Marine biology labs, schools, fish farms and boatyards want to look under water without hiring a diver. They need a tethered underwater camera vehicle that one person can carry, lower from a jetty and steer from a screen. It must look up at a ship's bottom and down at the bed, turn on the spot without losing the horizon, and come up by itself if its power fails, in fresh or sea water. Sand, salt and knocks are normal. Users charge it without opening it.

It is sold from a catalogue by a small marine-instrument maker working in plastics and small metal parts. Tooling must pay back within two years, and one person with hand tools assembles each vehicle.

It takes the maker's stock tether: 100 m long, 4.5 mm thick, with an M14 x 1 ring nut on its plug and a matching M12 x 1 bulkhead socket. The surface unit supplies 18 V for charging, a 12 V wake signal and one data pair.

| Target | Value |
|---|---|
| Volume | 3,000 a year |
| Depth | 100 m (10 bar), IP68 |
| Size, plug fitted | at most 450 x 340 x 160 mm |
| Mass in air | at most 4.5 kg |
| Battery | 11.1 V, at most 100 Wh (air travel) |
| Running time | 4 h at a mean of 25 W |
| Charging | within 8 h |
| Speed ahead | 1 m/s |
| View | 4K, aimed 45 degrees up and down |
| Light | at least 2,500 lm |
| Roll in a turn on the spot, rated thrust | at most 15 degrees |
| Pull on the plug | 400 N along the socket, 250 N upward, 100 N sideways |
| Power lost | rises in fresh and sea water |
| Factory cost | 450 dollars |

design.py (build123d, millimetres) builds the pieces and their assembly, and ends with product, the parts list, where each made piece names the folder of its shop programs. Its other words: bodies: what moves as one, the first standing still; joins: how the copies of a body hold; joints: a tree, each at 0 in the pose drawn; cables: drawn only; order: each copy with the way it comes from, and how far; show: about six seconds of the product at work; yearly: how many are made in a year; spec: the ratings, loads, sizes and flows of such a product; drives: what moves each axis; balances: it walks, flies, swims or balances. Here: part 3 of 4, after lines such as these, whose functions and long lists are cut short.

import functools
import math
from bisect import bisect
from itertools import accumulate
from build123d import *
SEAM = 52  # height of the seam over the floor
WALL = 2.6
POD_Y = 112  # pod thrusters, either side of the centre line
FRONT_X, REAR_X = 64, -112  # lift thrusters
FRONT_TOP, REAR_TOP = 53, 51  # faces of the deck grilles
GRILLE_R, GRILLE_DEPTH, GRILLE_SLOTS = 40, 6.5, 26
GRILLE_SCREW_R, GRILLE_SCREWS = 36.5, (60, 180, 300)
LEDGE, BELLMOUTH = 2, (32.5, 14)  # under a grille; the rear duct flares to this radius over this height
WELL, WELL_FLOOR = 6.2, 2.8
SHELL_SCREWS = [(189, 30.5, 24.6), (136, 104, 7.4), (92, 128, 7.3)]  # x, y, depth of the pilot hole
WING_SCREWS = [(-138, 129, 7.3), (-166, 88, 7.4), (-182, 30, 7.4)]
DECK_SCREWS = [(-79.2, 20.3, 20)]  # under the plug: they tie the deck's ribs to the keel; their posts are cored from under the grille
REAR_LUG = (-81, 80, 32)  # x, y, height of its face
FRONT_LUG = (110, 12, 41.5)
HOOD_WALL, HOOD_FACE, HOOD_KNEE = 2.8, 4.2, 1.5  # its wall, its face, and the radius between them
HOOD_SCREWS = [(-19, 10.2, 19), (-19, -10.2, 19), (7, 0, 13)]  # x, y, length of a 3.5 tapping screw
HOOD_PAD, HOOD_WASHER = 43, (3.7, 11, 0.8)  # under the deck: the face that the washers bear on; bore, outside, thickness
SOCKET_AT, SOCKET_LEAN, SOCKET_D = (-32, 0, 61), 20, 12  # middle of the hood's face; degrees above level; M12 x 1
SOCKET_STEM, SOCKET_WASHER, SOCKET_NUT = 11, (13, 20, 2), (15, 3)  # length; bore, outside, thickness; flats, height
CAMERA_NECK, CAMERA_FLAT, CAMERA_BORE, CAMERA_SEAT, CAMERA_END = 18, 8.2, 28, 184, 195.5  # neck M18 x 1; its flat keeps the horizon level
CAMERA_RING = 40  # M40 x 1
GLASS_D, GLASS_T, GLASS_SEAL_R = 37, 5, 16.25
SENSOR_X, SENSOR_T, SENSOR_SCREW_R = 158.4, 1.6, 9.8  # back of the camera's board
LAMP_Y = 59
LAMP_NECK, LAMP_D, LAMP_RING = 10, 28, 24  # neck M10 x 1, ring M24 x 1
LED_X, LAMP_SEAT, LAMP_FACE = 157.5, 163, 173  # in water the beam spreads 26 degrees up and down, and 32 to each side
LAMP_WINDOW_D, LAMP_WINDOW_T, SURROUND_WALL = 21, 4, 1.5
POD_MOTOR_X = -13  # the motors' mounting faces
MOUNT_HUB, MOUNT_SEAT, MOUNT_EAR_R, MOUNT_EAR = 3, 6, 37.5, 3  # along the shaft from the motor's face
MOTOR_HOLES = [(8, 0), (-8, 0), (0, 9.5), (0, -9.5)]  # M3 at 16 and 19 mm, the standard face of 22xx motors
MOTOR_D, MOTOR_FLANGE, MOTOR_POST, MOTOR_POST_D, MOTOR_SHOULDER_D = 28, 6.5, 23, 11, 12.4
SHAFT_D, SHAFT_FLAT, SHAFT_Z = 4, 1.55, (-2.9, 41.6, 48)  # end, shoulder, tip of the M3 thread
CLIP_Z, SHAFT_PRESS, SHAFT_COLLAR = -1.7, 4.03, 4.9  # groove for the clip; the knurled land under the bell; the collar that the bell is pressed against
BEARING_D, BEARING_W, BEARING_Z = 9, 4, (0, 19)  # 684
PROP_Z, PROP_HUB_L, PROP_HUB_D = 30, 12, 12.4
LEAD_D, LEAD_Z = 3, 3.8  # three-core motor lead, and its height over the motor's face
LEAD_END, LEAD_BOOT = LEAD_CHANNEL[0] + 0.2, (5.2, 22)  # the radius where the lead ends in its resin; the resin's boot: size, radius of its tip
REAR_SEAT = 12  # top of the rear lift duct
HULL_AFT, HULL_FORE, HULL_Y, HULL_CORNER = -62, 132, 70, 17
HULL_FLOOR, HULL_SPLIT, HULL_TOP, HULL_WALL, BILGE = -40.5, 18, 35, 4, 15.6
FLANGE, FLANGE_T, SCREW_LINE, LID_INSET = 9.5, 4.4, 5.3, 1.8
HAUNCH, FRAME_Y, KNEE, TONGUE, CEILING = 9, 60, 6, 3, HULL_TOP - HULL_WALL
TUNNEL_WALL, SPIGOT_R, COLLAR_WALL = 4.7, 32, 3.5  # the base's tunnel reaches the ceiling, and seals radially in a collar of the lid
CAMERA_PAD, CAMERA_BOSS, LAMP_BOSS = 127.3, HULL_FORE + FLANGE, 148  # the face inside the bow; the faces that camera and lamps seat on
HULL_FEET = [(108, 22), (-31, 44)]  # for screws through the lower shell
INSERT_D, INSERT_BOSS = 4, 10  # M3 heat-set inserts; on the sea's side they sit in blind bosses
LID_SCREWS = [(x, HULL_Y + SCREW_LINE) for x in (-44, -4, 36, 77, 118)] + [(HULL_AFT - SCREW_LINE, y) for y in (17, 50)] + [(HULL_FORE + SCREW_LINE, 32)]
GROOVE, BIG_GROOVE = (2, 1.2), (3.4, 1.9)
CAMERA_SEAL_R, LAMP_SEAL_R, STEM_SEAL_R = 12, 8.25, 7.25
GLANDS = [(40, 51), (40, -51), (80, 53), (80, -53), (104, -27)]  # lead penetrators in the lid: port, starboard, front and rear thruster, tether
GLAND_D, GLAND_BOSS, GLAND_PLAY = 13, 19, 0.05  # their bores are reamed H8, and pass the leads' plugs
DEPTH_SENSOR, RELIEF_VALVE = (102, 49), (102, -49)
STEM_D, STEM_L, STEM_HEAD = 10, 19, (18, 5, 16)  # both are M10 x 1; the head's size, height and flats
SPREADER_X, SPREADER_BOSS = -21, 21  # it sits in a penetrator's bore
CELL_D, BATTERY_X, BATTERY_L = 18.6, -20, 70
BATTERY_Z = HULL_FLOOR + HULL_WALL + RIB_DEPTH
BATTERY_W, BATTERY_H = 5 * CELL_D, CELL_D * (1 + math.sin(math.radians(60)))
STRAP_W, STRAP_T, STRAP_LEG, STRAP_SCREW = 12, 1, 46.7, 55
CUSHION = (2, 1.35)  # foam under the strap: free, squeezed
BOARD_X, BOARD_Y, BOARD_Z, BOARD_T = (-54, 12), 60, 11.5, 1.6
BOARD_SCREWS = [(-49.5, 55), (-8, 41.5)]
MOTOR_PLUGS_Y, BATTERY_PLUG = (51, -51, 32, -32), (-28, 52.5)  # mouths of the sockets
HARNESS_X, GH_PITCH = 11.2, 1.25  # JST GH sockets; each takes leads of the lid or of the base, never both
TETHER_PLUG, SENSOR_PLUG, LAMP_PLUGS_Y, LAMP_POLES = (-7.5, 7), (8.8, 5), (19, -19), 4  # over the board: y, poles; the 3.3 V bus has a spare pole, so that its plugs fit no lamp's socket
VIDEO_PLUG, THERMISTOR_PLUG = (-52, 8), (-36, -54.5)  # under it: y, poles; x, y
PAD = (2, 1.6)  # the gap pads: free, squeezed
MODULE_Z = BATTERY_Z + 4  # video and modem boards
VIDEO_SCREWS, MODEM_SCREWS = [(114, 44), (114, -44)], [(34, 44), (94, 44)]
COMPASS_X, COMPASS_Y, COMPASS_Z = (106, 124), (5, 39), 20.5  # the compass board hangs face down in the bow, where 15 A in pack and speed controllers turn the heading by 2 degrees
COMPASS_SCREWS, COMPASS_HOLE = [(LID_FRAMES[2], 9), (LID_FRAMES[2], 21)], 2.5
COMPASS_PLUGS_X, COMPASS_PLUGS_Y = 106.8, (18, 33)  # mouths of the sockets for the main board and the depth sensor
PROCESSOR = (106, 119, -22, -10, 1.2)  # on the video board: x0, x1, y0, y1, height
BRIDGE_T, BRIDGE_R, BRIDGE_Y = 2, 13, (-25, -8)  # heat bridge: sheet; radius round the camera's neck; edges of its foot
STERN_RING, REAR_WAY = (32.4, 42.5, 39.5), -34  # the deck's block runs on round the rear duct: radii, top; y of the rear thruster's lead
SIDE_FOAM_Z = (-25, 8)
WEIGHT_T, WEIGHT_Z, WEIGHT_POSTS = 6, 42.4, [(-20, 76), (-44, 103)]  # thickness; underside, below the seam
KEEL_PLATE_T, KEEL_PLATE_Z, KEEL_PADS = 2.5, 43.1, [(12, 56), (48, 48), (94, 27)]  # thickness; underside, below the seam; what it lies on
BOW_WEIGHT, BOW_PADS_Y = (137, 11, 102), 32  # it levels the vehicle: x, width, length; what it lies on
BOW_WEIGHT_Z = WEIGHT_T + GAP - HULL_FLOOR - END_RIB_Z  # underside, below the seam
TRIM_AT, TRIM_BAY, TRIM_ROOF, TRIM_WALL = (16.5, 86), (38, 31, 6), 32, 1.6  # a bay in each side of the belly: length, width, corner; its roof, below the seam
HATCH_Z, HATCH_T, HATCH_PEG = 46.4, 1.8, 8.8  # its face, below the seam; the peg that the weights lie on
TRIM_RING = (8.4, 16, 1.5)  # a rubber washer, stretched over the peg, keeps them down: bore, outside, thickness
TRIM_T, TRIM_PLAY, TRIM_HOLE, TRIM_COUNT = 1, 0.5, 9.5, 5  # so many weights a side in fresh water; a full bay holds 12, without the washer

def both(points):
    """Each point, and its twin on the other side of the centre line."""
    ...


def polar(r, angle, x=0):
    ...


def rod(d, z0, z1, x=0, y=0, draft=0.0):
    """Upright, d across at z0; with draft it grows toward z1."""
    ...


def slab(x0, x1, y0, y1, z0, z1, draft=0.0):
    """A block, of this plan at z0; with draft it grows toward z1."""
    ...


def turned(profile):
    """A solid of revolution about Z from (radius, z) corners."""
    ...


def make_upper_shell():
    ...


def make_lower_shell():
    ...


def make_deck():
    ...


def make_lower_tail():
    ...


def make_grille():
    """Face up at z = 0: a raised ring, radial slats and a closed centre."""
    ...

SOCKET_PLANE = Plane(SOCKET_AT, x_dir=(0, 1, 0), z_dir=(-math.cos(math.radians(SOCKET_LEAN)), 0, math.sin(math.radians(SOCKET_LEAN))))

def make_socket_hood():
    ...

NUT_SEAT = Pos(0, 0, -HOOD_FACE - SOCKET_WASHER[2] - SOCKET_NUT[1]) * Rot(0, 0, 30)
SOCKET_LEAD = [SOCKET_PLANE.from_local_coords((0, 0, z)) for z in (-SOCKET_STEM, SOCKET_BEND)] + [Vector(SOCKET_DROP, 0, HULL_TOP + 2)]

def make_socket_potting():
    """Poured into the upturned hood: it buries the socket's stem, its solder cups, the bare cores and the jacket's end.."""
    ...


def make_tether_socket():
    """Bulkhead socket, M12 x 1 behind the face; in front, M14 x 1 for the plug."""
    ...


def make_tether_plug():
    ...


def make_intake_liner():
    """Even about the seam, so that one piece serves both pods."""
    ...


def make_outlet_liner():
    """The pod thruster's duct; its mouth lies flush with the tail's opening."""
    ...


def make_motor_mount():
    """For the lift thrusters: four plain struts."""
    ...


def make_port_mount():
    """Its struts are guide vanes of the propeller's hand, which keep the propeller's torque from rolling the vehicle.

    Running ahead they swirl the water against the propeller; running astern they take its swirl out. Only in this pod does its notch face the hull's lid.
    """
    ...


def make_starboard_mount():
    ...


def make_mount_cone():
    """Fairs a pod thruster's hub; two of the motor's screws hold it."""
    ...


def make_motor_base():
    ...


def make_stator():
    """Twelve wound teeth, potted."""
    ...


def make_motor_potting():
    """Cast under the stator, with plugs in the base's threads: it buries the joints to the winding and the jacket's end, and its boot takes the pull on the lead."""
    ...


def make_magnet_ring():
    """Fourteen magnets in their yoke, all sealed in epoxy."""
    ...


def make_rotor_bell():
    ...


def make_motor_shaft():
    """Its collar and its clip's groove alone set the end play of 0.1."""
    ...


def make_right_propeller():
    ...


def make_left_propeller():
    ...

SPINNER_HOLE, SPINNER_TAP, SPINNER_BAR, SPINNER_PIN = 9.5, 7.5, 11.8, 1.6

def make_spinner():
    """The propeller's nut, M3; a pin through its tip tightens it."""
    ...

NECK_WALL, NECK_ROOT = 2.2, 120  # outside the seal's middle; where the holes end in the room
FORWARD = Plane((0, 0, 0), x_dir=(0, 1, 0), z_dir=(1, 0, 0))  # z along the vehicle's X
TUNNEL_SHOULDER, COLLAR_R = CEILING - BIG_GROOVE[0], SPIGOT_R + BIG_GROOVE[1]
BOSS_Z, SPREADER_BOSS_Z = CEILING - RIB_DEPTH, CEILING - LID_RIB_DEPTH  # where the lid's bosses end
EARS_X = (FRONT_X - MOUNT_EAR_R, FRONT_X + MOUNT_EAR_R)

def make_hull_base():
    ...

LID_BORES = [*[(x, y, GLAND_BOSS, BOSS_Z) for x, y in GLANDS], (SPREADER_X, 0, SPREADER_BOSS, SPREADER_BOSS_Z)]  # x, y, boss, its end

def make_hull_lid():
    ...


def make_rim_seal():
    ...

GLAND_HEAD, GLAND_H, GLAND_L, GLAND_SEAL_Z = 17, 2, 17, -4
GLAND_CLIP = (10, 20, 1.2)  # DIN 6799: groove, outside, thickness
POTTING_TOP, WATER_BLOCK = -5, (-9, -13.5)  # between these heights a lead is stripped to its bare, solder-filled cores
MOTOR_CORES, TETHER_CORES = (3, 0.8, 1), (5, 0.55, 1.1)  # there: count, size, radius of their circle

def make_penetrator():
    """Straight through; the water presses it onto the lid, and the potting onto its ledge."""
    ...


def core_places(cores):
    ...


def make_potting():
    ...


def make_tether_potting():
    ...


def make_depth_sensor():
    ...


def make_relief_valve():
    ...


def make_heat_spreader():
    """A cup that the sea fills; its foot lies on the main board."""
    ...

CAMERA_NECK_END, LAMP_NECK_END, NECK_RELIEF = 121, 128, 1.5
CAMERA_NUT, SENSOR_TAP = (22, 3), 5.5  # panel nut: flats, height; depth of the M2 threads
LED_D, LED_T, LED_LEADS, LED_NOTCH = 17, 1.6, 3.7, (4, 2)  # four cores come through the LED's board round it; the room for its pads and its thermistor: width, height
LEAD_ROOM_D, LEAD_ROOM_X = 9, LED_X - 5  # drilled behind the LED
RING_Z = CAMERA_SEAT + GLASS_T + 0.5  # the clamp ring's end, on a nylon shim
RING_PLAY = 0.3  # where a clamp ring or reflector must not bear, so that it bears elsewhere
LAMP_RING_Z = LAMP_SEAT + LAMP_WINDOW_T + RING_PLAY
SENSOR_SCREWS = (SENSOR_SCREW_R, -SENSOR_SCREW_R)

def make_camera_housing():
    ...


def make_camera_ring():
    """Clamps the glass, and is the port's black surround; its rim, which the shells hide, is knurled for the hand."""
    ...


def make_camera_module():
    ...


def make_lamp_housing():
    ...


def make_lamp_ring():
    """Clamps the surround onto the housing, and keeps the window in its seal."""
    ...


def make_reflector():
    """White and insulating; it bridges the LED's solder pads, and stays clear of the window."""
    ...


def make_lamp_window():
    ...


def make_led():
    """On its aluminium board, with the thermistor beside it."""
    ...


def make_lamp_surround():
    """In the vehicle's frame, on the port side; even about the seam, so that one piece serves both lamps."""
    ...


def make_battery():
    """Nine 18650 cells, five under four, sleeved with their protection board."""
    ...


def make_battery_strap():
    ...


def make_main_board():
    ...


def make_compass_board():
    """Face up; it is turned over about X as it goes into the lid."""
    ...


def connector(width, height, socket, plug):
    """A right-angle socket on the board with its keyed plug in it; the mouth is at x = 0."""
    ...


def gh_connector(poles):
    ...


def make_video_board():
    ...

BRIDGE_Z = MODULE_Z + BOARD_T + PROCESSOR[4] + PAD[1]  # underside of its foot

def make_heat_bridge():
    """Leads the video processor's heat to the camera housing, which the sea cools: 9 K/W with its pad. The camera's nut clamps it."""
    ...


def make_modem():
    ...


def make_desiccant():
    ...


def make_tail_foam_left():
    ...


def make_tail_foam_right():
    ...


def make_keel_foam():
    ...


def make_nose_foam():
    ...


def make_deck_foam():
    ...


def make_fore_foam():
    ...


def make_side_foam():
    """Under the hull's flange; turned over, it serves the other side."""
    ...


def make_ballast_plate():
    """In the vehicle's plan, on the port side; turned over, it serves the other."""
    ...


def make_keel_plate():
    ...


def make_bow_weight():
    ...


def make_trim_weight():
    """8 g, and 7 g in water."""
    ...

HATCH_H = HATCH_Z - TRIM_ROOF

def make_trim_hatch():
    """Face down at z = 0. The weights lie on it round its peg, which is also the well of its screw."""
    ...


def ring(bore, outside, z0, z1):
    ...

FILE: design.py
def pan_screw(d, length, head, high, point):
    with BuildPart() as part:
        tip = [(0.1 * d, -length), (d / 2, point - length)] if point > 1 else [(d / 2 - point, -length), (d / 2, point - length)]
        add(turned([(0, -length), *tip, (d / 2, 0), (head / 2, 0), (head / 2, 0.5 * high), (0.3 * head, high), (0, high)]))
        add([slab(-0.25 * head, 0.25 * head, -0.3, 0.3, 0.4 * high, high).rotate(Axis.Z, a) for a in (0, 90)], mode=Mode.SUBTRACT)
    return part.part


def cap_screw(length):
    with BuildPart() as part:
        add(turned([(0, -length), (1.15, -length), (1.5, 0.36 - length), (1.5, 0), (2.75, 0), (2.75, 2.7), (2.5, 3), (0, 3)]))
        with BuildSketch(Plane.XY.offset(3)):
            RegularPolygon(1.25, 6, major_radius=False)
        extrude(amount=-1.6, mode=Mode.SUBTRACT)
    return part.part


def nut(d, flats, high):
    with BuildPart() as part:
        with BuildSketch():
            RegularPolygon(flats / 2, 6, major_radius=False)
            Circle(d / 2, mode=Mode.SUBTRACT)
        extrude(amount=high)
    return part.part


def o_ring(r, cord=1.5):
    with BuildPart() as part:
        Torus(r, cord / 2)
    return part.part


def e_clip(groove_d, outside, thickness):
    jaw, mouth = 0.42 * groove_d, 0.33 * outside
    with BuildPart() as part:
        with BuildSketch():
            Circle(outside / 2)
            Circle(groove_d / 2, mode=Mode.SUBTRACT)
            Polygon((0, -jaw), (0.31 * groove_d, -jaw), (0.57 * outside, -mouth), (0.57 * outside, mouth), (0.31 * groove_d, jaw), (0, jaw), align=None, mode=Mode.SUBTRACT)
        extrude(amount=thickness)
    return part.part


# ================================================================ places, in the vehicle's frame
VEHICLE = Pos(0, 0, SEAM) * Rot(0, 0, -90)  # the nose points to -y
HERE, OVER = Location(), Rot(180, 0, 0)
THRUSTERS = ["port", "starboard", "front lift", "rear lift"]
MOUNTS = [Location(Plane(at, x_dir=ears, z_dir=shaft)) for at, ears, shaft in (
    ((POD_MOTOR_X, POD_Y, 0), (0, 0, 1), (-1, 0, 0)), ((POD_MOTOR_X, -POD_Y, 0), (0, 0, 1), (-1, 0, 0)),
    ((FRONT_X, 0, HULL_TOP + MOUNT_SEAT), (-1, 0, 0), (0, 0, -1)), ((REAR_X, 0, REAR_SEAT + MOUNT_SEAT), (0, -1, 0), (0, 0, -1)))]
MOTORS = [mount * Rot(0, 0, turn) for mount, turn in zip(MOUNTS, (-90, 0, 0, -90))]  # turned so that the leads take their ways
BEARINGS = [motor * Pos(0, 0, z) for motor in MOTORS for z in BEARING_Z]
SIDES = [HERE, OVER]
PODS = [side * Pos(0, POD_Y, 0) for side in SIDES]
CAMERA = Location(FORWARD) * Rot(0, 0, 180)
LAMPS = [Pos(0, y, 0) * CAMERA for y in (LAMP_Y, -LAMP_Y)]
SOCKET = Location(SOCKET_PLANE)
SOCKET_FOOT = Rot(0, SOCKET_LEAN, 0)  # z runs up the hood's face
GRILLES = [Pos(FRONT_X, 0, FRONT_TOP), Pos(REAR_X, 0, REAR_TOP)]
PENETRATORS = [Pos(x, y, HULL_TOP) for x, y in GLANDS]
SENSOR, VALVE, SPREADER = Pos(*DEPTH_SENSOR, HULL_TOP), Pos(*RELIEF_VALVE, HULL_TOP), Pos(SPREADER_X, 0, HULL_TOP)
CLIP_TURNS = (180, 180, 180, 180, 90, 0)  # the way that each clip's mouth looks
CLIPS = [Pos(x, y, end - GLAND_CLIP[2] - 0.1) * Rot(0, 0, turn) for (x, y, _, end), turn in zip(LID_BORES, CLIP_TURNS)]
SUNK = Pos(0, 0, -GROOVE[1] / 2)  # an O-ring, squeezed evenly in its groove
GLAND_SEAL_R, TUNNEL_SEAL_R = (GLAND_D - GROOVE[1]) / 2, (SPIGOT_R + COLLAR_R) / 2
BOARD_TOP = BOARD_Z + BOARD_T
FLANKS = [Pos(0, side * (HULL_Y + 0.05), HULL_SPLIT) * Rot(-side, 0, 0) * Pos(0, 0, z - HULL_SPLIT) * turn for side, z, turn in zip((1, -1), SIDE_FOAM_Z, SIDES)]  # on its draft
WEIGHTS = [Pos(0, 0, turned_over * WEIGHT_T - WEIGHT_Z) * side for turned_over, side in enumerate(SIDES)]
WEIGHT_TOPS = [Pos(x, y, WEIGHT_T - WEIGHT_Z) for x, y in both(WEIGHT_POSTS)]
HATCHES = [Pos(x, y, -HATCH_Z) for x, y in both([TRIM_AT])]
COMPASS = Pos(0, 0, COMPASS_Z) * OVER


def upward(x, y, z):
    """A screw that is driven from below."""
    return Pos(x, y, z) * OVER


EAR_SCREWS = [[mount * upward(x, 0, MOUNT_SEAT - MOUNT_EAR) for x in (MOUNT_EAR_R, -MOUNT_EAR_R)] for mount in MOUNTS]
MOTOR_SCREWS = [motor * upward(x, y, -MOUNT_HUB) for k, motor in enumerate(MOTORS) for x, y in MOTOR_HOLES[2 * (k < 2):]]
CONE_SCREWS = [motor * upward(x, y, -MOUNT_HUB - 2) for motor in MOTORS[:2] for x, y in MOTOR_HOLES[:2]]
LUG_SCREWS = [upward(x, y, z - WALL) for x, y, z in both([REAR_LUG, FRONT_LUG])] + [OVER * upward(x, y, z - WALL) for x, y, z in both([REAR_LUG])]
CLOSING_SCREWS = [upward(x, y, -WELL_FLOOR) for x, y, _ in both(SHELL_SCREWS + WING_SCREWS + DECK_SCREWS)]
FOOT_SCREWS = [upward(x, y, HULL_FLOOR - WALL) for x, y in both(HULL_FEET)]
GRILLE_FIXINGS = [grille * upward(*polar(GRILLE_SCREW_R, a), -GRILLE_DEPTH - LEDGE) for grille in GRILLES for a in GRILLE_SCREWS]
MODULE_SCREWS = [Pos(x, y, MODULE_Z + 1.6) for x, y in VIDEO_SCREWS + MODEM_SCREWS] + [upward(x, y, COMPASS_Z - BOARD_T) for x, y in COMPASS_SCREWS]
CAMERA_SCREWS = [CAMERA * Pos(x, 0, SENSOR_X + SENSOR_T) for x in SENSOR_SCREWS]
HOOD_FIXINGS = [upward(x, y, HOOD_PAD - HOOD_WASHER[2]) for x, y, _ in HOOD_SCREWS]


def copies(shape, *places):
    return [VEHICLE * place * shape for place in places]


if __name__ == "__main__":
    screw_29, screw_22 = pan_screw(2.9, 9.5, 5.5, 2.4, 2.3), pan_screw(2.2, 6.5, 4.2, 1.8, 1.8)
    assembly = Compound(children=[
        VEHICLE * OVER * make_lower_shell(),  # Lower shell-1
        VEHICLE * make_upper_shell(),  # Upper shell-1
        VEHICLE * make_deck(),  # Deck-1
        VEHICLE * OVER * make_lower_tail(),  # Lower tail-1
        *copies(make_grille(), *GRILLES),  # Grille
        VEHICLE * make_socket_hood(),  # Socket hood-1
        VEHICLE * SOCKET * make_tether_socket(),  # Tether socket-1
        VEHICLE * SOCKET * Pos(0, 0, -HOOD_FACE) * ring(*SOCKET_WASHER[:2], -SOCKET_WASHER[2], 0),  # Socket washer-1
        VEHICLE * SOCKET * NUT_SEAT * nut(SOCKET_D, *SOCKET_NUT),  # Socket nut-1
        VEHICLE * make_socket_potting(),  # Socket potting-1
        VEHICLE * SOCKET * make_tether_plug(),  # Tether plug-1
        *copies(make_intake_liner(), *PODS),  # Intake liner
        *copies(make_outlet_liner(), *PODS),  # Outlet liner
        VEHICLE * MOUNTS[0] * make_port_mount(),  # Port mount-1
        VEHICLE * MOUNTS[1] * make_starboard_mount(),  # Starboard mount-1
        *copies(make_motor_mount(), *MOUNTS[2:]),  # Motor mount
        *copies(make_mount_cone(), *[motor * upward(0, 0, -MOUNT_HUB) for motor in MOTORS[:2]]),  # Mount cone
        *copies(make_motor_base(), *MOTORS),  # Motor base
        *copies(make_stator(), *MOTORS),  # Stator
        *copies(make_motor_potting(), *MOTORS),  # Motor potting
        *copies(make_magnet_ring(), *MOTORS),  # Magnet ring
        *copies(make_rotor_bell(), *MOTORS),  # Rotor bell
        *copies(make_motor_shaft(), *MOTORS),  # Motor shaft
        *copies(ring(5.8, BEARING_D, 0, BEARING_W), *BEARINGS),  # Bearing outer ring
        *copies(ring(SHAFT_D, 5.6, 0, BEARING_W), *BEARINGS),  # Bearing inner ring
        *copies(e_clip(3.2, 7, 0.6), *[motor * Pos(0, 0, CLIP_Z) for motor in MOTORS]),  # Shaft clip
        *copies(ring(SHAFT_D + 0.1, 5.6, 0, 1), *[motor * Pos(0, 0, -1) for motor in MOTORS]),  # Rotor shim
        *copies(make_right_propeller(), *MOTORS[::2]),  # Right propeller
        *copies(make_left_propeller(), *MOTORS[1::2]),  # Left propeller
        *copies(make_spinner(), *[motor * Pos(0, 0, PROP_Z + PROP_HUB_L) for motor in MOTORS]),  # Spinner
        VEHICLE * make_hull_base(),  # Hull base-1
        VEHICLE * make_hull_lid(),  # Hull lid-1
        VEHICLE * Pos(0, 0, HULL_SPLIT - BIG_GROOVE[1] / 2) * make_rim_seal(),  # Rim seal-1
        VEHICLE * Pos(FRONT_X, 0, (TUNNEL_SHOULDER + CEILING) / 2) * o_ring(TUNNEL_SEAL_R, 2.5),  # Tunnel seal-1
        *copies(ring(3, INSERT_D, -6, 0), *[Pos(x, y, HULL_SPLIT) for x, y in both(LID_SCREWS)]),  # Insert
        *copies(ring(3, INSERT_D, -6, 0), *[upward(x, y, HULL_FLOOR) for x, y in both(HULL_FEET)]),  # Floor insert
        *copies(ring(3, INSERT_D, -4, 0), *[Pos(x, 0, HULL_TOP) for x in EARS_X]),  # Lid insert
        *copies(cap_screw(10), *[Pos(x, y, HULL_SPLIT + FLANGE_T) for x, y in both(LID_SCREWS)]),  # Lid screw
        *copies(make_penetrator(), *PENETRATORS),  # Penetrator
        *copies(make_potting(), *PENETRATORS[:4]),  # Potting
        VEHICLE * PENETRATORS[4] * make_tether_potting(),  # Tether potting-1
        VEHICLE * SPREADER * make_heat_spreader(),  # Heat spreader-1
        *copies(o_ring(GLAND_SEAL_R), *[place * Pos(0, 0, GLAND_SEAL_Z) for place in (*PENETRATORS, SPREADER)]),  # Penetrator seal
        *copies(e_clip(*GLAND_CLIP), *CLIPS),  # Penetrator clip
        VEHICLE * Pos(SPREADER_X, 0, BOARD_TOP) * rod(GLAND_D - 1, 0, PAD[0]),  # Gap pad-1
        VEHICLE * SENSOR * make_depth_sensor(),  # Depth sensor-1
        VEHICLE * VALVE * make_relief_valve(),  # Relief valve-1
        *copies(o_ring(STEM_SEAL_R), SENSOR * SUNK, VALVE * SUNK),  # Stem seal
        *copies(nut(STEM_D, 16, 5), *[Pos(x, y, BOSS_Z - 5) for x, y in (DEPTH_SENSOR, RELIEF_VALVE)]),  # Stem nut
        VEHICLE * CAMERA * make_camera_housing(),  # Camera housing-1
        VEHICLE * CAMERA * Pos(0, 0, CAMERA_BOSS) * SUNK * o_ring(CAMERA_SEAL_R),  # Camera neck seal-1
        VEHICLE * make_heat_bridge(),  # Heat bridge-1
        VEHICLE * Pos(0, 0, BRIDGE_Z - PAD[1]) * slab(*PROCESSOR[:4], 0, PAD[0]),  # Video pad-1
        VEHICLE * CAMERA * Pos(0, 0, CAMERA_PAD - BRIDGE_T - CAMERA_NUT[1]) * nut(CAMERA_NECK, *CAMERA_NUT),  # Camera nut-1
        VEHICLE * CAMERA * make_camera_module(),  # Camera module-1
        VEHICLE * CAMERA * Pos(0, 0, CAMERA_SEAT) * SUNK * o_ring(GLASS_SEAL_R),  # Glass seal-1
        VEHICLE * CAMERA * Pos(0, 0, CAMERA_SEAT) * rod(GLASS_D, 0, GLASS_T),  # Camera glass-1
        VEHICLE * CAMERA * ring(30, GLASS_D + 1.6, RING_Z - 0.5, RING_Z),  # Glass shim-1
        VEHICLE * CAMERA * make_camera_ring(),  # Camera surround-1
        *copies(make_lamp_housing(), *LAMPS),  # Lamp housing
        *copies(o_ring(LAMP_SEAL_R), *[lamp * Pos(0, 0, LAMP_BOSS) * SUNK for lamp in LAMPS]),  # Lamp neck seal
        *copies(make_led(), *LAMPS),  # LED
        *copies(make_reflector(), *LAMPS),  # Reflector
        *copies(o_ring(LAMP_WINDOW_D / 2 + 0.75), *[lamp * Pos(0, 0, LAMP_SEAT + 1.8) for lamp in LAMPS]),  # Window seal
        *copies(make_lamp_window(), *LAMPS),  # Lamp window
        *copies(make_lamp_surround(), *SIDES),  # Lamp surround
        *copies(make_lamp_ring(), *LAMPS),  # Lamp ring
        VEHICLE * Pos(BATTERY_X, 0, BATTERY_Z) * make_battery(),  # Battery-1
        VEHICLE * Pos(BATTERY_X, 0, BATTERY_Z + BATTERY_H) * slab(-STRAP_W / 2, STRAP_W / 2, -1.7 * CELL_D, 1.7 * CELL_D, 0, CUSHION[0]),  # Battery cushion-1
        VEHICLE * Pos(BATTERY_X, 0, BATTERY_Z) * make_battery_strap(),  # Battery strap-1
        VEHICLE * Pos(0, 0, BOARD_Z) * make_main_board(),  # Main board-1
        *copies(connector(12, 5.4, 10.2, 10), *[Pos(BOARD_X[1], y, BOARD_TOP) for y in MOTOR_PLUGS_Y]),  # Motor connector
        VEHICLE * Pos(HARNESS_X, TETHER_PLUG[0], BOARD_TOP) * gh_connector(TETHER_PLUG[1]),  # Tether connector-1
        VEHICLE * Pos(HARNESS_X, SENSOR_PLUG[0], BOARD_TOP) * gh_connector(SENSOR_PLUG[1]),  # Sensor connector-1
        *copies(gh_connector(LAMP_POLES), *[Pos(HARNESS_X, y, BOARD_TOP) for y in LAMP_PLUGS_Y]),  # Lamp connector
        VEHICLE * Pos(HARNESS_X, VIDEO_PLUG[0], BOARD_Z) * OVER * gh_connector(VIDEO_PLUG[1]),  # Video connector-1
        VEHICLE * Pos(*THERMISTOR_PLUG, BOARD_Z) * OVER * gh_connector(2),  # Thermistor connector-1
        VEHICLE * Pos(*BATTERY_PLUG, BOARD_Z) * OVER * connector(10, 5.2, 9, 8),  # Battery connector-1
        VEHICLE * COMPASS * make_compass_board(),  # Compass board-1
        *copies(gh_connector(SENSOR_PLUG[1]), *[COMPASS * Pos(COMPASS_PLUGS_X, -y, BOARD_T) * Rot(0, 0, 180) for y in COMPASS_PLUGS_Y]),  # Compass connector
        VEHICLE * Pos(0, 0, MODULE_Z) * make_video_board(),  # Video board-1
        VEHICLE * Pos(0, 0, MODULE_Z) * make_modem(),  # Modem-1
        VEHICLE * Pos(FRONT_X, -44.5, BATTERY_Z) * make_desiccant(),  # Desiccant-1
        VEHICLE * make_tail_foam_left(),  # Tail foam left-1
        VEHICLE * make_tail_foam_right(),  # Tail foam right-1
        VEHICLE * OVER * make_keel_foam(),  # Keel foam-1
        *copies(make_nose_foam(), *SIDES),  # Nose foam
        *copies(make_side_foam(), *FLANKS),  # Side foam
        VEHICLE * make_deck_foam(),  # Deck foam-1
        VEHICLE * make_fore_foam(),  # Fore foam-1
        *copies(make_ballast_plate(), *WEIGHTS),  # Ballast plate
        VEHICLE * Pos(0, 0, -KEEL_PLATE_Z) * make_keel_plate(),  # Keel plate-1
        VEHICLE * Pos(BOW_WEIGHT[0], 0, -BOW_WEIGHT_Z) * make_bow_weight(),  # Bow weight-1
        *copies(make_trim_hatch(), *HATCHES),  # Trim hatch
        *copies(make_trim_weight(), *[hatch * Pos(0, 0, HATCH_T + k * TRIM_T) for hatch in HATCHES for k in range(TRIM_COUNT)]),  # Trim weight
        *copies(ring(*TRIM_RING[:2], 0, TRIM_RING[2]), *[hatch * Pos(0, 0, HATCH_T + TRIM_COUNT * TRIM_T) for hatch in HATCHES]),  # Trim ring
        *copies(ring(3, INSERT_D, -4, 0), *[hatch * upward(0, 0, HATCH_H) for hatch in HATCHES]),  # Hatch insert
        *copies(pan_screw(3, 6, 5.6, 2.4, 0.36), *[hatch * upward(0, 0, HATCH_H - 2) for hatch in HATCHES]),  # Hatch screw
        *copies(ring(3.2, 9, 0, 0.8), *WEIGHT_TOPS),  # Weight washer
        *copies(pan_screw(2.9, 6.5, 5.5, 2.4, 2.3), *[top * Pos(0, 0, 0.8) for top in WEIGHT_TOPS]),  # Weight screw
        *copies(pan_screw(3, 8, 5.6, 2.4, 0.36), *MOTOR_SCREWS),  # Motor screw
        *copies(pan_screw(3, 10, 5.6, 2.4, 0.36), *CONE_SCREWS),  # Cone screw
        *copies(screw_29, *EAR_SCREWS[0], *EAR_SCREWS[1], *EAR_SCREWS[3]),  # Mount screw
        *copies(pan_screw(3, 6, 5.6, 2.4, 0.36), *EAR_SCREWS[2]),  # Front mount screw
        *copies(screw_29, *LUG_SCREWS),  # Lug screw
        *copies(screw_29, *CLOSING_SCREWS),  # Shell screw
        *copies(pan_screw(3, 8, 5.6, 2.4, 0.36), *FOOT_SCREWS),  # Hull screw
        *copies(screw_29, *[upward(x, y, BOARD_Z) for x, y in both(BOARD_SCREWS)]),  # Board screw
        *copies(screw_29, *[Pos(BATTERY_X, y, BATTERY_Z + STRAP_T) for y in (STRAP_SCREW, -STRAP_SCREW)]),  # Strap screw
        *copies(screw_22, *GRILLE_FIXINGS),  # Grille screw
        *copies(ring(*HOOD_WASHER[:2], -HOOD_WASHER[2], 0), *HOOD_FIXINGS),  # Hood washer
        *copies(pan_screw(3.5, HOOD_SCREWS[0][2], 6.6, 2.9, 2.8), *HOOD_FIXINGS[:2]),  # Hood screw
        VEHICLE * HOOD_FIXINGS[2] * pan_screw(3.5, HOOD_SCREWS[2][2], 6.6, 2.9, 2.8),  # Hood nose screw-1
        *copies(screw_22, *MODULE_SCREWS),  # Module screw
        *copies(pan_screw(2, 6, 4, 1.6, 0.24), *CAMERA_SCREWS),  # Camera screw
    ])


# ================================================================ the product
def spot(x, y, z, frame=HERE):
    return [round(v, 3) for v in (VEHICLE * frame * Pos(x, y, z)).position]


def way(x, y, z, frame=HERE):
    return [round(v, 4) for v in (Vector(spot(x, y, z, frame)) - Vector(spot(0, 0, 0, frame))).normalized()]


def way_by(x, y, z, frame=HERE):
    return [round(Vector(x, y, z).length * v, 2) for v in way(x, y, z, frame)]


def cable(d, finish, *corners):
    """Straight runs between corners in the vehicle's frame, with bends of three diameters' radius."""
    corners, radius = [Vector(corner) for corner in corners], 3 * d
    runs = [(b - a).normalized() for a, b in zip(corners, corners[1:])]
    points = [(corners[0], runs[0])]
    for corner, before, after in zip(corners[1:], runs, runs[1:]):
        turn, inward = math.radians(before.get_angle(after)), before.cross(after).cross(before).normalized()
        start, steps = corner - before * radius * math.tan(turn / 2), math.ceil(turn / math.radians(31))
        for angle in (turn * k / steps for k in range(steps + 1)):
            points.append((start + (before * math.sin(angle) + inward * (1 - math.cos(angle))) * radius, before * math.cos(angle) + inward * math.sin(angle)))
    return {"d": d, "finish": finish, "through": [["hull", spot(*at), way(*heading)] for at, heading in [*points, (corners[-1], runs[-1])]]}


def named(piece, first, last=None):
    return [f"{piece}-{k}" for k in range(first, (last or first) + 1)]

def put(what, heading, travel, frame=HERE):
    return {"put": [what] if isinstance(what, str) else what, "from": way(*heading, frame), "travel": travel}


def first(name):
    return {"put": [name]}


def poured(name):
    return {"put": [name], "in_place": "poured"}


def made(folder, material, finish, **more):
    return {"folder": folder, "material": material, "finish": finish, **more}


def thread(male, d, pitch, start, end):
    return {"male": male, "d": d, "pitch": pitch, "from": start if isinstance(start, list) else [0, 0, start], "to": end if isinstance(end, list) else [0, 0, end]}


def seal(bore, cord=1.5):
    return {"bought": f"ORING {bore:g}x{cord}", "material": "rubber NBR", "finish": "black rubber"}


def gh_plug(poles):
    return {"bought": f"JST GH plug and board socket, {poles} poles", "material": "PA6", "finish": "#e9e4d2 plastic", "grams": round(0.1 + 0.08 * poles, 1)}


def stainless(name):
    return {"bought": name, "material": "stainless steel 316", "finish": "stainless steel"}


UP, DOWN, FORE, AFT, PORT, STARBOARD = (0, 0, 1), (0, 0, -1), (1, 0, 0), (-1, 0, 0), (0, 1, 0), (0, -1, 0)
WHITE, BLACK, LIME, GREY = "#f6f6f4 plastic", "#121214 plastic", "#74cf10 plastic", "#3c4044 plastic"
ALUMINIUM, ANODISED = "aluminium 6061-T6", "#101012 anodised"
FOAM = "#2c2d30 foam"  # the blocks are rigid polyurethane, not soft foam
HULL_PLASTIC = "PPS-GF40"  # stiff, takes up no water, and breaks at 190 MPa
MOTOR = "frameless brushless motor 2214, potted, 450 rpm/V, 11.1 V 8 A 90 W"
PROPELLERS = ["Right propeller-1", "Left propeller-1", "Right propeller-2", "Left propeller-2"]
MOTOR_MOUNTS = ["Port mount-1", "Starboard mount-1", "Motor mount-1", "Motor mount-2"]
LOCKED = [*[(f"Spinner-{k}", f"Motor shaft-{k}") for k in (1, 2, 3, 4)],  # the thrusters run both ways
          *[(f"Motor screw-{k}", f"Motor base-{motor}") for k, motor in enumerate([1] * 2 + [2] * 2 + [3] * 4 + [4] * 4, 1)],
          *[(f"Cone screw-{k}", f"Motor base-{(k + 1) // 2}") for k in (1, 2, 3, 4)],
          ("Stem nut-1", "Depth sensor-1"), ("Stem nut-2", "Relief valve-1"), ("Camera nut-1", "Camera housing-1"), ("Socket nut-1", "Tether socket-1")]
TOP_PLUGS = [*named("Motor connector", 1, 4), *named("Lamp connector", 1, 2), "Tether connector-1", "Sensor connector-1"]
UNDER_PLUGS = ["Battery connector-1", "Thermistor connector-1", "Video connector-1"]
POTTINGS = [*named("Potting", 1, 4), "Tether potting-1"]
CARTRIDGES = [*named("Penetrator", 1, 5), "Heat spreader-1"]


def thruster_steps(k):
    """Thruster k (1 to 4), built aside from its base outward.

    Each bearing is pushed onto the shaft by a sleeve on its inner ring, with the bell on the anvil, so that no force crosses the balls:
    the first up to the collar, the second once the rotor is in the base, until the sleeve meets the shaft's end. The outer rings slide into their seats.
    """
    at = MOTORS[k - 1]
    bearing = lambda n: [f"Bearing outer ring-{n}", f"Bearing inner ring-{n}"]
    screws = named("Motor screw", 2 * k - 1, 2 * k) if k < 3 else named("Motor screw", 4 * k - 7, 4 * k - 4)
    rotor = [first(f"Rotor bell-{k}"), put(f"Motor shaft-{k}", DOWN, 55, at), put(bearing(2 * k), DOWN, 30, at), put(f"Magnet ring-{k}", DOWN, 35, at)]
    steps = [first(f"Motor base-{k}"), put(f"Stator-{k}", UP, 20, at), poured(f"Motor potting-{k}"), {"group": f"rotor {k}", "steps": rotor},
             put(f"@rotor {k}", UP, 30, at), put(bearing(2 * k - 1), DOWN, 10, at), put(f"Rotor shim-{k}", DOWN, 10, at), put(f"Shaft clip-{k}", AFT, 20, at),
             put(MOTOR_MOUNTS[k - 1], DOWN, 35 if k < 3 else 15, at), put(screws, DOWN, 15, at), put(PROPELLERS[k - 1], UP, 22, at), put(f"Spinner-{k}", UP, 10, at)]
    if k < 3:
        steps += [put(f"Mount cone-{k}", DOWN, 10, at), put(named("Cone screw", 2 * k - 1, 2 * k), DOWN, 30, at), put(f"Outlet liner-{k}", UP, 60, at),
                  put(named("Mount screw", 2 * k - 1, 2 * k), DOWN, 15, at), put(f"Intake liner-{k}", DOWN, 25, at)]
    return {"group": f"thruster {k}", "steps": steps}


def lamp_steps(k):
    return {"group": f"lamp {k}", "steps": [first(f"Lamp housing-{k}"), put(f"LED-{k}", FORE, 25), put(f"Reflector-{k}", FORE, 25), put(f"Window seal-{k}", FORE, 15), put(f"Lamp window-{k}", FORE, 15)]}


def gland_steps(k):
    return {"group": f"penetrator {k}", "steps": [first(f"Penetrator-{k}"), poured(POTTINGS[k - 1]), put(f"Penetrator seal-{k}", DOWN, 20)]}


def trim_steps(k):
    weights = named("Trim weight", (k - 1) * TRIM_COUNT + 1, k * TRIM_COUNT)
    return {"group": f"trim {k}", "steps": [first(f"Trim hatch-{k}"), *[put(piece, UP, 15) for piece in (*weights, f"Trim ring-{k}")]]}


# Each thruster, and the socket in its hood, is a unit with its lead, potted penetrator and plug. Plug and penetrator go through the lid's bore, and a clip holds them.
# While the hull is closed, thrusters and top lie beside it on their leads. The pods' leads are long enough for the core to come down from 80 mm over the seated pods.
# The closed vehicle is weighed in the tank, and its hatches are loaded last.
ORDER = [
    *[thruster_steps(k) for k in (1, 2, 3, 4)], lamp_steps(1), lamp_steps(2), *[gland_steps(k) for k in range(1, 6)],
    {"group": "spreader", "steps": [first("Heat spreader-1"), put("Penetrator seal-6", DOWN, 25)]},
    {"group": "camera", "steps": [first("Camera housing-1"), put("Camera module-1", FORE, 45), put(named("Camera screw", 1, 2), FORE, 45),
                                  put("Glass seal-1", FORE, 15), put("Camera glass-1", FORE, 15), put("Glass shim-1", FORE, 10), put("Camera surround-1", FORE, 10)]},
    {"group": "board", "steps": [first("Main board-1"), put([*TOP_PLUGS, "Gap pad-1"], UP, 10), put(UNDER_PLUGS, DOWN, 10)]},
    {"group": "compass", "steps": [first("Compass board-1"), put(named("Compass connector", 1, 2), DOWN, 10)]},
    {"group": "lid", "steps": [first("Hull lid-1"), put(named("Lid insert", 1, 2) + named("Stem seal", 1, 2), UP, 10), *[put(f"@penetrator {k}", UP, 25) for k in range(1, 6)],
                               put("@spreader", UP, 25), put(["Depth sensor-1", "Relief valve-1"], UP, 25), put(named("Stem nut", 1, 2), DOWN, 15),
                               *[{"put": [f"Penetrator clip-{k}"], "path": [way_by(-12, 0, 0, clip), way_by(0, 0, -12)]} for k, clip in enumerate(CLIPS, 1)],
                               put("@board", DOWN, 20), put("@compass", DOWN, 20), put(named("Board screw", 1, 4) + named("Module screw", 5, 6), DOWN, 15)]},
    {"group": "core", "steps": [first("Hull base-1"), put(named("Insert", 1, 16), UP, 10), put(named("Floor insert", 1, 4), DOWN, 10),
                                put(["Battery-1", "Video board-1", "Modem-1", "Desiccant-1"], UP, 65), put(["Battery cushion-1", "Video pad-1"], UP, 55), put("Battery strap-1", UP, 60),
                                put(named("Strap screw", 1, 2) + named("Module screw", 1, 4), UP, 65), put("Heat bridge-1", UP, 55),
                                put(["Camera neck seal-1", *named("Lamp neck seal", 1, 2)], FORE, 5), put("@camera", FORE, 30),
                                {"put": ["Camera nut-1"], "path": [way_by(-6, 0, 0), way_by(0, 0, 45)]},
                                put("@lamp 1", FORE, 75), put("@lamp 2", FORE, 75), put(named("Lamp surround", 1, 2), FORE, 40), put(named("Lamp ring", 1, 2), FORE, 45),
                                put(["Rim seal-1", "Tunnel seal-1"], UP, 20), put("@lid", UP, 30), put(named("Lid screw", 1, 16), UP, 30),
                                put("@thruster 3", UP, 65), put(named("Front mount screw", 1, 2), UP, 25), put("Side foam-1", PORT, 20), put("Side foam-2", STARBOARD, 20)]},
    {"group": "hood", "steps": [first("Socket hood-1"), put("Socket washer-1", DOWN, 25, SOCKET_FOOT), put("Socket nut-1", DOWN, 25, SOCKET_FOOT), put("Tether socket-1", UP, 20, SOCKET), poured("Socket potting-1")]},
    {"group": "top", "steps": [first("Deck-1"), put(named("Grille", 1, 2), UP, 15), put("@hood", UP, 15), put(named("Hood washer", 1, 3), DOWN, 50),
                               put([*named("Grille screw", 1, 6), *named("Hood screw", 1, 2), "Hood nose screw-1"], DOWN, 70), put("Upper shell-1", DOWN, 80),
                               put(named("Lug screw", 1, 4), DOWN, 55), put(["Tail foam left-1", "Tail foam right-1", "Nose foam-1", "Deck foam-1", "Fore foam-1"], DOWN, 50)]},
    trim_steps(1), trim_steps(2),
    first("Lower shell-1"), put(named("Hatch insert", 1, 2), DOWN, 25), put("Lower tail-1", DOWN, 60), put(named("Lug screw", 5, 6), UP, 60),
    put(["Keel foam-1", "Nose foam-2", "Keel plate-1", "Bow weight-1", *named("Ballast plate", 1, 2)], UP, 60),
    put(named("Weight washer", 1, 4), UP, 50), put(named("Weight screw", 1, 4), UP, 60), put("@thruster 1", UP, 90), put("@thruster 2", UP, 90),
    put("@core", UP, 60), put(named("Hull screw", 1, 4), DOWN, 20), put("@thruster 4", UP, 90), put(named("Mount screw", 5, 6), UP, 45),
    put("@top", UP, 55), put(named("Shell screw", 1, 14), DOWN, 65), put("Tether plug-1", UP, 20, SOCKET),
    put("@trim 1", DOWN, 20), put("@trim 2", DOWN, 20), put(named("Hatch screw", 1, 2), DOWN, 25),
]

# Rails and leads
#   Battery rail: 11.1 V (12.6 V full), from the pack through its protection board, the XT30 plug, a 30 A fuse and the main switch; a 13 V suppressor clamps it.
#   Main switch: it conducts only while the topside unit sends 12 V down the tether's wake core. Pulling the tether at either end, or cutting it,
#     stops all drives, wet or dry: no pin of the open socket is live.
#   5 V 2 A from the battery rail: video board with camera, and modem. 3.3 V 0.3 A from 5 V: controller, gyroscope, compass and depth sensor.
#   Each motor: its own sensorless controller (three half bridges with gate drivers), an MR30 plug and a three-core lead through a penetrator. No brakes, no encoders.
#     A shunt measures its current: each pulse is cut at 8 A, and a jammed motor is stopped. The main controller holds the sum to 15 A lasting and 28 A peak.
#   Each lamp: its own 1.25 A fuse, 1 A driver and plug, and a lead of two twisted pairs through its neck, for the LED and for the thermistor on the LED's board.
#     The controller folds the current back from full at 45 C to none at 55 C, and gives none if the thermistor is open or shorted: in air a lamp settles at a fifth, and 53 C.
#   Compass and depth sensor: a four-core I2C lead runs from the main board to the compass board in the bow, and a short one on to the sensor; both have five-pole plugs.
#   Tether socket: one lead through a penetrator to its own plug, for wake, charge and the data pair, which crosses the board to the modem.
#   Charger: 18 V 1.7 A in, behind a diode; 2 A out through a 3 A fuse, up to 12.55 V. Its timer ends the charge after 6.6 h, and it runs only while the pack's thermistor reads 0 to 40 C.
#   Water cools motors, lamps and boards. In air a propeller draws a tenth of its current: the controller then stops the thrusters.
#   No joint or cut end lies in the sea: the wet end of each lead is buried in resin, in its motor or in the hood, and its cores are blocked in its penetrator.
#   The leads from the base lie in loops, so that the lid lifts 80 mm before their plugs are pulled; the front thruster lifts out of its tunnel on its loop.
OVER_LID = HULL_TOP + POTTING_TOP + 3 * LEAD_D  # where a lead lies level after its bend in a penetrator's flare
PLUG_Z, HARNESS_Z, UNDER_Z, GH_BACK = BOARD_TOP + 2.7, BOARD_TOP + 2.2, BOARD_Z - 2.2, HARNESS_X + 4
MODULE_PLUG_Z, CELL_Z = MODULE_Z + 5.6, BATTERY_Z + CELL_D / 2
COMPASS_BACK, COMPASS_LEAD_Z = COMPASS_PLUGS_X - 4, COMPASS_Z - BOARD_T - 2.2
POD_LOOP = [(POD_MOTOR_X - LEAD_Z, 62, 37), (-36, 62, 37), (-36, 80.2, 39.5), (-18, 80.2, 40.5), (-2, 65, OVER_LID)]  # a full turn, stowed in a notch of the deck's foam


def to_side(side, *corners):
    return [(x, side * y, z) for x, y, z in corners]


def through_gland(k, cores, outside, low, inside):
    """The wet lead down to the water block in its penetrator, the bare cores across that, and the dry lead down to low and on."""
    (x, y), (jacket, sleeve) = GLANDS[k], (HULL_TOP + z for z in WATER_BLOCK)
    bare = [cable(cores[1], "tin", (x + dx, y + dy, jacket), (x + dx, y + dy, sleeve)) for dx, dy in core_places(cores)]
    return [cable(LEAD_D, "black rubber", *outside, (x, y, OVER_LID), (x, y, jacket)), *bare, cable(LEAD_D, "black rubber", (x, y, sleeve), (x, y, low), *inside)]


def motor_lead(k, run, outside, low, inside):
    """From the stator out along a radius to run, over the lid, down its penetrator to low, and to its plug."""
    radius = [(MOTORS[k] * Pos(*polar(r, 45), LEAD_Z)).position for r in (LEAD_END, run)]
    plug = [(BOARD_X[1] + x, MOTOR_PLUGS_Y[k], PLUG_Z) for x in (15, 10)]
    return through_gland(k, MOTOR_CORES, radius + outside, low, inside + plug)


def lamp_leads(side, z):
    """Four cores from the pads of LED and thermistor into one lead, which crosses the bow bay at this height to the other side's plug."""
    y, plug = side * LAMP_Y, LAMP_PLUGS_Y[side > 0]
    run = [(LED_X + LED_T, LED_LEADS), (LED_X - 2, LED_LEADS), (LEAD_ROOM_X - 3, 0.6), (LEAD_ROOM_X - 5, 0.6)]
    cores = [cable(0.8, colour, *[(x, *polar(r, 90 * k, y)) for x, r in run]) for k, colour in enumerate(("red plastic", "yellow plastic", "black rubber", "yellow plastic"))]
    bay = to_side(side, (119 - z / 3, LAMP_Y, 0), (114, 30, z), (114, -30, z), (92, -47, -3), (52, -42, -3), (24, -29, -3))
    return [*cores, cable(2.4, "white plastic", (LEAD_ROOM_X - 5, y, 0), *bay, (23, plug, HARNESS_Z), (GH_BACK, plug, HARNESS_Z))]


def module_lead(out, *end):
    """From the video plug round the front of the tunnel; out: how far outside the inner lead it runs."""
    y = VIDEO_PLUG[0] + 1.5 - out
    return cable(2, "grey plastic", (GH_BACK, y, UNDER_Z), (30 + out, y, UNDER_Z), (30 + out, y, -12), (80 + out, -42 - out, -12), (101 + out, -20 - out / 2, -10), *end)


CABLES = [
    cable(4.5, "white plastic", *[(SOCKET * Pos(0, 0, z)).position for z in (68, 130)], (-300, 0, 138)),
    *[lead for k, side in ((0, 1), (1, -1)) for lead in motor_lead(k, 52, to_side(side, *POD_LOOP), -7, to_side(side, (61, 56, -7), (61, 56, 14), (37, 55.5, 14)))],
    *motor_lead(2, 50, [(68, 39, OVER_LID), (99, 15, 37), (108, 31, OVER_LID)], 7, [(60, 43, 7), (40, 33, 13)]),
    *motor_lead(3, 43, [(-76, REAR_WAY, 37.2), (20, REAR_WAY, 37.2), (50, -43.5, OVER_LID)], 7, [(60, -43, 7), (40, -33, 13)]),
    *through_gland(4, TETHER_CORES, [*SOCKET_LEAD, (-13, 14, 37), (-35, 14, 37), (-35, -14, 37), (27, -14, 37), (45, -33, 37), (70, -39, OVER_LID)], 2,
                   [(72, -38.5, 2), (46, -33, 3), (30, -21, 10), (24, TETHER_PLUG[0], HARNESS_Z), (GH_BACK, TETHER_PLUG[0], HARNESS_Z)]),
    cable(2, "grey plastic", (*DEPTH_SENSOR, HULL_TOP - STEM_L), (*DEPTH_SENSOR, 7), (92, 40, 7), (92, COMPASS_PLUGS_Y[1], COMPASS_LEAD_Z), (COMPASS_BACK, COMPASS_PLUGS_Y[1], COMPASS_LEAD_Z)),
    cable(2, "grey plastic", *[(x, COMPASS_PLUGS_Y[0], COMPASS_LEAD_Z) for x in (COMPASS_BACK, 97)], (88, 30, 4), (72, 38, 2), (46, 33, 3), (30, 21, 10),
          (24, SENSOR_PLUG[0], HARNESS_Z), (GH_BACK, SENSOR_PLUG[0], HARNESS_Z)),
    *lamp_leads(1, 7), *lamp_leads(-1, 3.5),
    module_lead(0, (101, 22, -7), (88.5, 51, -7), (88.5, 51, MODULE_PLUG_Z)),
    module_lead(3, (104, 46, -4), (122, 42, -4), (107, 19, -4), (107, 19, MODULE_PLUG_Z)),
    cable(1.8, "blue plastic", (43, 46, MODULE_PLUG_Z), (43, 46, -11), (78, 43, -11), (105, 36, -11), (105, 36, MODULE_PLUG_Z)),
    cable(0.4, "orange plastic", (SENSOR_X - 2, 0, 0), (116, 0, 0), (109, 0, -7), (109, 0, MODULE_Z + 3.6)),  # flat, 11.5 wide
    *[cable(2.6, colour, (BATTERY_PLUG[0] + 8, BATTERY_PLUG[1] + y, BOARD_Z - 2.6), (11, BATTERY_PLUG[1] + y, 5), (11, 55.75 + y, CELL_Z), (-49 - 2 * y, 55.75 + y, CELL_Z),
            (-49 - 2 * y, BATTERY_W / 2, CELL_Z)) for colour, y in (("red plastic", 1.35), ("black rubber", -1.35))],
    cable(1.6, "white plastic", (THERMISTOR_PLUG[0] + 4, THERMISTOR_PLUG[1], UNDER_Z), *[(x, THERMISTOR_PLUG[1], z) for x, z in ((-14, UNDER_Z), (8, 2), (8, CELL_Z), (-49, CELL_Z))],
          (-49, -BATTERY_W / 2, CELL_Z)),
]

product = {
    "name": "Underwater camera ROV",
    "yearly": 3000,
    "pieces": {
        "Upper shell": made("upper_shell", "PC-ABS", WHITE),
        "Lower shell": made("lower_shell", "PC-ABS", WHITE),
        "Deck": made("deck", "PC-ABS", BLACK),
        "Lower tail": made("lower_tail", "PC-ABS", BLACK),
        "Grille": made("grille", "PC", "#26272a plastic"),
        "Socket hood": made("socket_hood", "PA6-GF30", BLACK),
        "Intake liner": made("intake_liner", "ABS", LIME),
        "Outlet liner": made("outlet_liner", "ABS", LIME),
        "Port mount": made("port_mount", "PA6-GF30", BLACK),
        "Starboard mount": made("starboard_mount", "PA6-GF30", BLACK),
        "Motor mount": made("motor_mount", "PA6-GF30", BLACK),
        "Mount cone": made("mount_cone", "PA6-GF30", BLACK),
        "Motor base": made("motor_base", ALUMINIUM, ANODISED, threads=[thread(False, 3, 0.5, [x, y, 0], [x, y, MOTOR_FLANGE]) for x, y in MOTOR_HOLES]),
        "Rotor bell": made("rotor_bell", ALUMINIUM, ANODISED),
        "Motor shaft": made("motor_shaft", "stainless steel 316", "stainless steel", threads=[thread(True, 3, 0.5, SHAFT_Z[2], SHAFT_Z[1] + 1)]),
        "Right propeller": made("right_propeller", "PA6-GF30", BLACK),
        "Left propeller": made("left_propeller", "PA6-GF30", BLACK),
        "Spinner": made("spinner", ALUMINIUM, ANODISED, threads=[thread(False, 3, 0.5, 0, SPINNER_TAP)]),
        "Hull base": made("hull_base", HULL_PLASTIC, GREY, threads=[thread(False, LAMP_NECK, 1, [LAMP_BOSS, y, 0], [NECK_ROOT + 4, y, 0]) for y in (LAMP_Y, -LAMP_Y)]),
        "Hull lid": made("hull_lid", HULL_PLASTIC, GREY),
        "Penetrator": made("penetrator", ALUMINIUM, ANODISED),
        "Heat spreader": made("heat_spreader", ALUMINIUM, ANODISED),
        "Heat bridge": made("heat_bridge", "aluminium 5052-H32", "aluminium"),
        "Camera housing": made("camera_housing", ALUMINIUM, ANODISED, threads=[
            thread(True, CAMERA_NECK, 1, CAMERA_NECK_END, CAMERA_BOSS - NECK_RELIEF), thread(False, CAMERA_RING, 1, CAMERA_END, RING_Z + 1),
            *[thread(False, 2, 0.4, [x, 0, SENSOR_X], [x, 0, SENSOR_X - SENSOR_TAP]) for x in SENSOR_SCREWS]]),
        "Camera surround": made("camera_surround", ALUMINIUM, ANODISED, threads=[thread(True, CAMERA_RING, 1, RING_Z, CAMERA_END + RING_PLAY - 1.5)]),
        "Lamp housing": made("lamp_housing", ALUMINIUM, ANODISED, threads=[thread(True, LAMP_NECK, 1, LAMP_NECK_END, LAMP_BOSS - NECK_RELIEF), thread(False, LAMP_RING, 1, LAMP_FACE, LAMP_SEAT + LAMP_WINDOW_T + 1.8)]),
        "Lamp ring": made("lamp_ring", ALUMINIUM, ANODISED, threads=[thread(True, LAMP_RING, 1, LAMP_RING_Z, LAMP_FACE)]),
        "Reflector": made("reflector", "PC", "white plastic"),
        "Lamp window": made("lamp_window", "PC", "clear"),
        "Lamp surround": made("lamp_surround", "PC-ABS", "#0a0a0c plastic"),
        "Battery strap": made("battery_strap", "stainless steel 304", "stainless steel"),
        "Main board": made("main_board", "FR4", "green"),
        "Compass board": made("compass_board", "FR4", "green"),
        "Keel foam": made("keel_foam", "foam", FOAM),
        "Tail foam left": made("tail_foam_left", "foam", FOAM),
        "Tail foam right": made("tail_foam_right", "foam", FOAM),
        "Nose foam": made("nose_foam", "foam", FOAM),
        "Side foam": made("side_foam", "foam", FOAM),
        "Deck foam": made("deck_foam", "foam", FOAM),
        "Fore foam": made("fore_foam", "foam", FOAM),
        "Ballast plate": made("ballast_plate", "stainless steel 316", "stainless steel"),
        "Keel plate": made("keel_plate", "stainless steel 316", "stainless steel"),
        "Bow weight": made("bow_weight", "stainless steel 316", "stainless steel"),
        "Trim hatch": made("trim_hatch", "PC-ABS", WHITE),
        "Trim weight": made("trim_weight", "stainless steel 316", "stainless steel"),
        "Stator": {"bought": MOTOR, "material": "copper", "finish": "copper", "grams": 27},
        "Magnet ring": {"bought": MOTOR, "material": "stainless steel 420", "finish": "stainless steel", "grams": 14},
        "Bearing outer ring": stainless("BEARING 684"),  # sealed on both sides, and filled with marine grease
        "Bearing inner ring": stainless("BEARING 684"),
        "Shaft clip": stainless("DIN6799 3.2"),
        "Rotor shim": stainless("shim ring 4.1 x 5.6 x 1"),
        "Tether socket": {"bought": "underwater bulkhead socket M12, 6 pins, keyed, 3 A, 30 bar mated or open, with solder cups for potting; one stainless stem and receptacle in a nylon collar",
                          "material": "PA6-GF30", "finish": BLACK, "grams": 30, "threads": [thread(True, SOCKET_D, 1, -SOCKET_STEM, 0), thread(True, 14, 1, 34, 18)]},
        "Socket washer": stainless("washer ISO 7092, 13 x 20 x 2"),
        "Socket nut": {"bought": "panel nut M12 x 1", "material": "stainless steel 316", "finish": "stainless steel", "threads": [thread(False, SOCKET_D, 1, 0, SOCKET_NUT[1])]},
        "Tether plug": {"bought": "tether 100 m, 1.5 kN, with moulded, keyed plug for 30 bar, its O-ring and ring nut M14", "material": "PA6", "finish": BLACK, "grams": 18,
                        "threads": [thread(False, 14, 1, 18, 34)]},  # the plug alone; the tether floats level
        "Rim seal": {"bought": "O-ring 200 x 2.5 NBR 70", "material": "rubber NBR", "finish": "black rubber"},  # stretched 1% round its groove
        "Tunnel seal": seal(63, 2.5),
        "Penetrator seal": seal(10.5),
        "Stem seal": seal(2 * STEM_SEAL_R - 1.5),
        "Camera neck seal": seal(2 * CAMERA_SEAL_R - 1.5),
        "Glass seal": seal(2 * GLASS_SEAL_R - 1.5),
        "Lamp neck seal": seal(2 * LAMP_SEAL_R - 1.5),
        "Window seal": seal(LAMP_WINDOW_D),
        "Trim ring": {"bought": "rubber washer 8.4 x 16 x 1.5", "material": "rubber EPDM", "finish": "black rubber"},
        # poured under vacuum on primed faces; it bonds to the leads' polyurethane jackets and to their bare cores
        **{use: {"bought": "marine polyurethane potting resin, 80 Shore A", "material": "resin", "finish": BLACK} for use in ("Potting", "Tether potting", "Motor potting", "Socket potting")},
        "Depth sensor": {"bought": "pressure sensor 14 bar, I2C, 3.3 V, M10 x 1", "material": "stainless steel 316", "finish": "stainless steel", "grams": 14,
                         "threads": [thread(True, STEM_D, 1, -STEM_L, 0)]},
        "Relief valve": {"bought": "pressure relief valve M10 x 1 with vacuum test port, opens outward at 0.5 bar, holds 30 bar", "material": ALUMINIUM, "finish": ANODISED, "grams": 7,
                         "threads": [thread(True, STEM_D, 1, -STEM_L, 0)]},
        "Gap pad": {"bought": "thermal gap pad 12 x 2, soft silicone, 5 W/mK, self-adhesive", "material": "silicone", "finish": "blue rubber"},
        "Video pad": {"bought": "thermal gap pad 13 x 12 x 2, soft silicone, 5 W/mK, self-adhesive", "material": "silicone", "finish": "blue rubber"},
        "Camera module": {"bought": "4K camera module, 8 MP, with lens, 3.3 V 1 W", "material": "PC", "finish": "#08080c plastic", "grams": 22},
        "Camera glass": {"bought": "toughened glass disc 37 x 5", "material": "glass", "finish": "clear"},
        "Glass shim": {"bought": "nylon shim 30 x 38.6 x 0.5", "material": "PA6", "finish": BLACK},
        "LED": {"bought": "white LED 1400 lm 9 V 1 A 9 W on a 16 mm aluminium board with 10k NTC thermistor", "material": ALUMINIUM, "finish": "#f4ecb8 plastic", "grams": 2},
        "Battery": {"bought": "lithium-ion pack 3S3P 18650, 11.1 V 9000 mAh 100 Wh, 30 A, with protection board and thermistor", "finish": "#1f5fbf plastic", "grams": 455},
        "Motor connector": {"bought": "MR30 plug and board socket, 3 poles, 15 A", "material": "PA6", "finish": "#e8b81c plastic", "grams": 3.5},
        "Tether connector": gh_plug(TETHER_PLUG[1]),
        "Sensor connector": gh_plug(SENSOR_PLUG[1]),
        "Compass connector": gh_plug(SENSOR_PLUG[1]),
        "Lamp connector": gh_plug(LAMP_POLES),
        "Video connector": gh_plug(VIDEO_PLUG[1]),
        "Thermistor connector": gh_plug(2),
        "Battery connector": {"bought": "XT30 plug and board socket, 2 poles, 30 A peak", "material": "PA6", "finish": "#e8b81c plastic", "grams": 3},
        "Video board": {"bought": "4K video processor module with 64 GB, 5 V 3 W", "material": "FR4", "finish": "#15502e plastic", "grams": 28},
        "Modem": {"bought": "power-line modem module, 5 V 1 W", "material": "FR4", "finish": "#1b3f7a plastic", "grams": 14},
        "Desiccant": {"bought": "silica gel sachet 5 g, self-adhesive", "finish": "white", "grams": 6},
        "Battery cushion": {"bought": "self-adhesive EPDM foam tape 12 x 2", "material": "foam", "finish": "black foam"},
        "Insert": stainless("INSERT M3x6"),
        "Floor insert": stainless("INSERT M3x6"),
        "Lid insert": stainless("INSERT M3x4"),
        "Hatch insert": stainless("INSERT M3x4"),
        "Penetrator clip": stainless(f"DIN6799 {GLAND_CLIP[0]}"),
        "Stem nut": {"bought": "ISO4035 M10x1", "material": ALUMINIUM, "finish": "aluminium"},
        "Camera nut": {"bought": "panel nut M18 x 1, 22 across flats", "material": ALUMINIUM, "finish": "aluminium", "threads": [thread(False, CAMERA_NECK, 1, 0, CAMERA_NUT[1])]},
        "Hood washer": stainless("wide washer ISO 7093, 3.7 x 11 x 0.8"),
        "Weight washer": stainless("wide washer ISO 7093, 3.2 x 9 x 0.8"),
        "Lid screw": stainless("ISO4762 M3x10"),  # with a nylon locking patch
        "Motor screw": stainless("ISO7045 M3x8"),
        "Cone screw": stainless("ISO7045 M3x10"),
        "Hull screw": stainless("ISO7045 M3x8"),  # with a nylon locking patch
        "Front mount screw": stainless("ISO7045 M3x6"),  # with a nylon locking patch
        "Hatch screw": stainless("ISO7045 M3x6"),  # with a nylon locking patch
        "Weight screw": stainless("TAPPING 2.9x6.5"),
        "Camera screw": {"bought": "ISO7045 M2x6", "finish": "blackened steel"},
        "Hood screw": stainless(f"TAPPING 3.5x{HOOD_SCREWS[0][2]}"),
        "Hood nose screw": stainless(f"TAPPING 3.5x{HOOD_SCREWS[2][2]}"),
        **{f"{use} screw": stainless("TAPPING 2.9x9.5") for use in ("Mount", "Lug", "Shell", "Board", "Strap")},
        **{f"{use} screw": stainless("TAPPING 2.2x6.5") for use in ("Grille", "Module")},
    },
    "bodies": {
        "hull": ["Lower shell-1"],
        **{f"{name} rotor": [PROPELLERS[k - 1], *named("Bearing inner ring", 2 * k - 1, 2 * k),
                             *[f"{piece}-{k}" for piece in ("Motor shaft", "Rotor bell", "Magnet ring", "Rotor shim", "Shaft clip", "Spinner")]] for k, name in enumerate(THRUSTERS, 1)},
    },
